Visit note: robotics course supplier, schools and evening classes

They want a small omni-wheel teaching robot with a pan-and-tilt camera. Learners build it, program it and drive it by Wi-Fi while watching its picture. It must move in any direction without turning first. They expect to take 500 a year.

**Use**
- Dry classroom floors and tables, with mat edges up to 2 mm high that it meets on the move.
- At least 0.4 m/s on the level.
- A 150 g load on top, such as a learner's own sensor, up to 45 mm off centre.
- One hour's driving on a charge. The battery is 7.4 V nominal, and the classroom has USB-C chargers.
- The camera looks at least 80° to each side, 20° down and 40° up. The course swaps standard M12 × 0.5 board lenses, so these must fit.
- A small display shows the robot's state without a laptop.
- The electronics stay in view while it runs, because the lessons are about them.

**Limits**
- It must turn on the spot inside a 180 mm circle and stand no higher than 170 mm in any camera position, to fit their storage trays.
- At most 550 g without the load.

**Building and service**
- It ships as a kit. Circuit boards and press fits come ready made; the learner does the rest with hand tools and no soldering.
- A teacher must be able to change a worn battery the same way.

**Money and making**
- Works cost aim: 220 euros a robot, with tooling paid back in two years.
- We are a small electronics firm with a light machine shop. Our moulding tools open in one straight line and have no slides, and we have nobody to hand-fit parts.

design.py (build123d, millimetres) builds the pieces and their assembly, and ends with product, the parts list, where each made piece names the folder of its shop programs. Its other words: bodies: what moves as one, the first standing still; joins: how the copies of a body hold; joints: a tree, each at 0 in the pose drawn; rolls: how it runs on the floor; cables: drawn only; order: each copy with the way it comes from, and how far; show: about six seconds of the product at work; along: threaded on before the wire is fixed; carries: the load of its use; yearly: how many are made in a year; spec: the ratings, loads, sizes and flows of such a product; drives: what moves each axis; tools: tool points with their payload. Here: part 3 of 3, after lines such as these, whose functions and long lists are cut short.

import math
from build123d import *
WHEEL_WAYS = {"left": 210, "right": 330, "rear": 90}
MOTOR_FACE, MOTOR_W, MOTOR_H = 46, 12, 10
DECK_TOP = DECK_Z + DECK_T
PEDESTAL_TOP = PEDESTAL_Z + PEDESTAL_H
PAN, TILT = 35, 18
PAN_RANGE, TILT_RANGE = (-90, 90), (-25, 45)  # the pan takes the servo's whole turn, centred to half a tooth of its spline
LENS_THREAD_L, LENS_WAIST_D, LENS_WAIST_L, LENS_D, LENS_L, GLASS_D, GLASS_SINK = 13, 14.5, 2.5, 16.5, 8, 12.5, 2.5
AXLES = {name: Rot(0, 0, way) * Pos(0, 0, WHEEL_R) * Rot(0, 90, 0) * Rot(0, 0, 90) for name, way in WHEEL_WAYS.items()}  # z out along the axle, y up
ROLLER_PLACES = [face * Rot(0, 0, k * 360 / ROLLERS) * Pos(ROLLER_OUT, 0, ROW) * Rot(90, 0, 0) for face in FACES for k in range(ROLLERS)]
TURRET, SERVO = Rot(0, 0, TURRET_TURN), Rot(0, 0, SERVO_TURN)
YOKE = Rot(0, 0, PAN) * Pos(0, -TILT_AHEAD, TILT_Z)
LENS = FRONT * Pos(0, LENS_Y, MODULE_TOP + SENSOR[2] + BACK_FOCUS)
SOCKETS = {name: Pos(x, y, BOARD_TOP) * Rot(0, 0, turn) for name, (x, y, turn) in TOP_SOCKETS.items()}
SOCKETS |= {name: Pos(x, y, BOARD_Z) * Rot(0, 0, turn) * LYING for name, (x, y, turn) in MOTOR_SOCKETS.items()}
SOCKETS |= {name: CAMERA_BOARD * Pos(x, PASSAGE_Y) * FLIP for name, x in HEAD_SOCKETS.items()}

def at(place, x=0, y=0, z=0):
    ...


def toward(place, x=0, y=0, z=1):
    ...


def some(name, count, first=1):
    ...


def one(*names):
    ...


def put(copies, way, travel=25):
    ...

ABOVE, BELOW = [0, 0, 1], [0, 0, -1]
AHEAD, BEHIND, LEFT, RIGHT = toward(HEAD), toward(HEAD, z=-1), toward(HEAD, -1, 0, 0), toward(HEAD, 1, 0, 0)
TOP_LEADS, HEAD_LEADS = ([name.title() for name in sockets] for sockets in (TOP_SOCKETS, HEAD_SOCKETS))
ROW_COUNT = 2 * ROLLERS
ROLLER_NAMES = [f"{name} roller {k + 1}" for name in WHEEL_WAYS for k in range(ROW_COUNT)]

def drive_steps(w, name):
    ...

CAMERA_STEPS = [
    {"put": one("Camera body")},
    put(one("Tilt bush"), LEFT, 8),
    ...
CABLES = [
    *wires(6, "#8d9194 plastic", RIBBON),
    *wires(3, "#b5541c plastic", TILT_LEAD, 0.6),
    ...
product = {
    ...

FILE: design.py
    "bodies": {
        "chassis": ["Main board-1"],
        **{f"{name} wheel": [*[f"{piece}-{w + 1}" for piece in ("Gearmotor shaft", "Wheel coupling", "Set screw", "Wheel carrier", "Hub cap")], *some("Roller retainer", 2, 2 * w + 1),
                             *some("Roller pin", ROW_COUNT, w * ROW_COUNT + 1), *some("Lug screw", ROW_COUNT, w * ROW_COUNT + 1)] for w, name in enumerate(WHEEL_WAYS)},
        **{name: [f"Roller core-{k + 1}", f"Roller tyre-{k + 1}"] for k, name in enumerate(ROLLER_NAMES)},
        "yoke": [*one("Yoke", "Pan spindle", "Pan servo output", "Pan horn", "Pan horn screw", "Wave washer", "Circlip", "Tilt horn", "Horn screw", "Tilt servo output",
                      "Tilt washer", "Tilt pin"), *some("Pan bearing inner ring", 2), *some("Yoke screw", 2), *some("Arm screw", 2)],
        "head": [*one("Camera body", "Tilt servo", "Tilt bush", "Stop screw", "Band plate", "Rear cover", "Ribbon pad", "Front cover", "Light pipe", "Camera board", "Ribbon socket",
                      "Ribbon plug", "Tilt socket", "Tilt plug", "Camera module", "Light seal", "Lens flange", "Lens plate", "Lock ring", "Lens barrel", "Lens glass"),
                 *some("Rear screw", 4), *some("Front screw", 4), *some("Sensor screw", 2), *some("Flange screw", 2), *some("Lens plate screw", 4)],
    },
    "joins": [  # machine screws, hub caps and the tilt pin are locked by a nylon patch on the thread, which is not drawn
        *[[f"Roller tyre-{k + 1}", f"Roller core-{k + 1}", "overmould"] for k in range(len(ROLLER_NAMES))],
        *[[copy, "Main board-1", "solder"] for copy in (*some("Lead socket", 3), *[f"{name} socket-1" for name in TOP_LEADS], "Radio carrier-1")],
        *[[copy, "Camera board-1", "solder"] for copy in one("Ribbon socket", "Tilt socket", "Camera module")],
        *[[plug, plug.replace("plug", "socket"), "press"]  # they hold by their contacts and a friction lock, and pull out by hand
          for plug in (*some("Lead plug", 3), *[f"{name} plug-1" for name in TOP_LEADS + HEAD_LEADS])],
        *[[copy, "Battery cover-1", "glue"] for copy in (*some("Battery pad", 2), "Ribbon clip-1")],  # self-adhesive
        ["Ribbon pad-1", "Rear cover-1", "glue"],  # self-adhesive
        ["Display frame-1", "Deck-1", "glue"],  # double-sided tape, which is not drawn
        ["Light seal-1", "Front cover-1", "glue"],  # self-adhesive
        *[[copy, "Pedestal-1", "press"] for copy in some("Pan bearing outer ring", 2)],  # a light press, each against the ledge
        ["Tilt bush-1", "Camera body-1", "press"],  # a light press: its flange and the cheek keep it in
        ["Light pipe-1", "Front cover-1", "press"],
    ],
    "joints": [
        *[{"name": f"{name} wheel", "type": "hinge", "on": "chassis", "moves": f"{name} wheel", "at": at(axle, z=MOTOR_FACE), "axis": toward(axle)} for name, axle in AXLES.items()],
        {"name": "pan", "type": "hinge", "on": "chassis", "moves": "yoke", "at": [0, 0, PEDESTAL_TOP], "axis": ABOVE, "range": [end - PAN for end in PAN_RANGE]},
        {"name": "tilt", "type": "hinge", "on": "yoke", "moves": "head", "at": at(YOKE), "axis": LEFT, "range": [end - TILT for end in TILT_RANGE]},
        *[{"name": name, "type": "hinge", "on": name.split()[0] + " wheel", "moves": name, "at": at(place), "axis": toward(place)} for name, place in zip(ROLLER_NAMES, ROLLER_PLACES)],
    ],
    "drives": [
        *[{"joint": f"{name} wheel", "by": [f"Gearmotor-{w + 1}", f"Gearmotor shaft-{w + 1}"], "rated": 0.03, "peak": 0.12, "speed": 1500} for w, name in enumerate(WHEEL_WAYS)],
        {"joint": "pan", "by": one("Pan servo", "Pan servo output"), "rated": 0.06, "peak": 0.18, "speed": 600},
        {"joint": "tilt", "by": one("Tilt servo", "Tilt servo output"), "rated": 0.03, "peak": 0.09, "speed": 500},
    ],
    "tools": [{"on": "Deck-1", "at": [0, 45, DECK_TOP], "payload_kg": 0.15}, {"on": "Lens barrel-1", "at": at(LENS, z=LENS_THREAD_L + LENS_WAIST_L + LENS_L), "payload_kg": 0}],
    "rolls": {"along": [1, 0, 0], "wheels": [[f"{name} wheel", *some("Roller tyre", ROW_COUNT, w * ROW_COUNT + 1)] for w, name in enumerate(WHEEL_WAYS)]},
    "cables": CABLES,
    "order": [
        {"put": one("Main board")},
        put([*one("Radio carrier", "Radio module", "Radio processor"), *some("Radio memory", 2)], ABOVE),
        put([f"{name} socket-1" for name in TOP_LEADS], ABOVE),
        put(some("Lead socket", 3), BELOW),
        put(one("Battery"), ABOVE),  # built in, and charged where it lies; for a new one the upper deck lifts off whole after six screws, and the cover after two
        {"group": "battery cover", "steps": [{"put": one("Battery cover")}, put(some("Battery pad", 2), BELOW), put(one("Ribbon clip"), ABOVE)]},
        put("@battery cover", ABOVE),
        put(some("Cover screw", 2), BELOW),
        put(some("Standoff", 6), ABOVE),
        put(some("Standoff screw", 6), BELOW),
        *[step for w, name in enumerate(WHEEL_WAYS) for step in drive_steps(w, name)],
        *[put(f"Lead plug-{w + 1}", toward(SOCKETS[name]), 7) for w, name in enumerate(WHEEL_WAYS)],
        put(one("Cable clip"), BELOW, 12), put(one("Clip screw"), ABOVE), put(one("Clip washer"), BELOW, 12), put("Nut-7", BELOW, 12),
        {"group": "upper deck", "steps": [
            {"put": one("Deck")},
            {"group": "pan drive", "steps": [
                {"put": one("Turret disc")}, put(one("Turret ring"), BELOW), put(one("Pan servo", "Pan servo output"), BELOW), put(some("Ear screw", 2), BELOW),
                put(one("Pan horn"), ABOVE, 10), put(one("Pan horn screw"), ABOVE, 10)]},  # with the servo at its middle, and the horn in plain view
            put("@pan drive", ABOVE, 30), put(one("Servo plate"), toward(SERVO, 0, -1, 0), 35),
            {"group": "pedestal", "steps": [
                {"put": one("Pedestal")}, *[put([f"Pan bearing outer ring-{k}", f"Pan bearing inner ring-{k}"], way) for k, way in ((1, ABOVE), (2, BELOW))],
                put(one("Pan spindle"), ABOVE), put(one("Wave washer"), BELOW), put(one("Circlip"), BELOW)]},
            put("@pedestal", ABOVE), put(some("Turret screw", 4), ABOVE),
            put(one("Yoke"), ABOVE), put(some("Yoke screw", 2), ABOVE, 40),
            {"group": "camera", "steps": CAMERA_STEPS}, put("@camera", ABOVE, 35),
            put(one("Tilt horn"), RIGHT, 12), put(["Horn screw-1", *some("Arm screw", 2)], RIGHT, 12),
            put(one("Stop screw"), LEFT, 10), put(one("Tilt washer"), LEFT, 10), put(one("Tilt pin"), LEFT, 12),
            put(one("Display frame", "Display glass"), ABOVE, 10)]},
        put([f"{name} plug-1" for name in TOP_LEADS], ABOVE),
        put("@upper deck", ABOVE, 40),
        put(some("Deck screw", 6), ABOVE),
    ],
    "show": [
        {"move": {"roll": 150, "pan": -PAN, "tilt": -TILT}, "seconds": 1.5},
        {"move": {"pan": -115, "tilt": 25}, "seconds": 1.2},
        {"move": {"pan": 50, "tilt": -40}, "seconds": 1.8},
        {"move": {"roll": 0, "pan": 0, "tilt": 0}, "seconds": 1.5},
    ],
    "carries": [{"on": ["Deck-1"], "newtons": 1.5}],
    "spec": {"grams": 480, "volts": 7.4, "run_hours": 1},
}
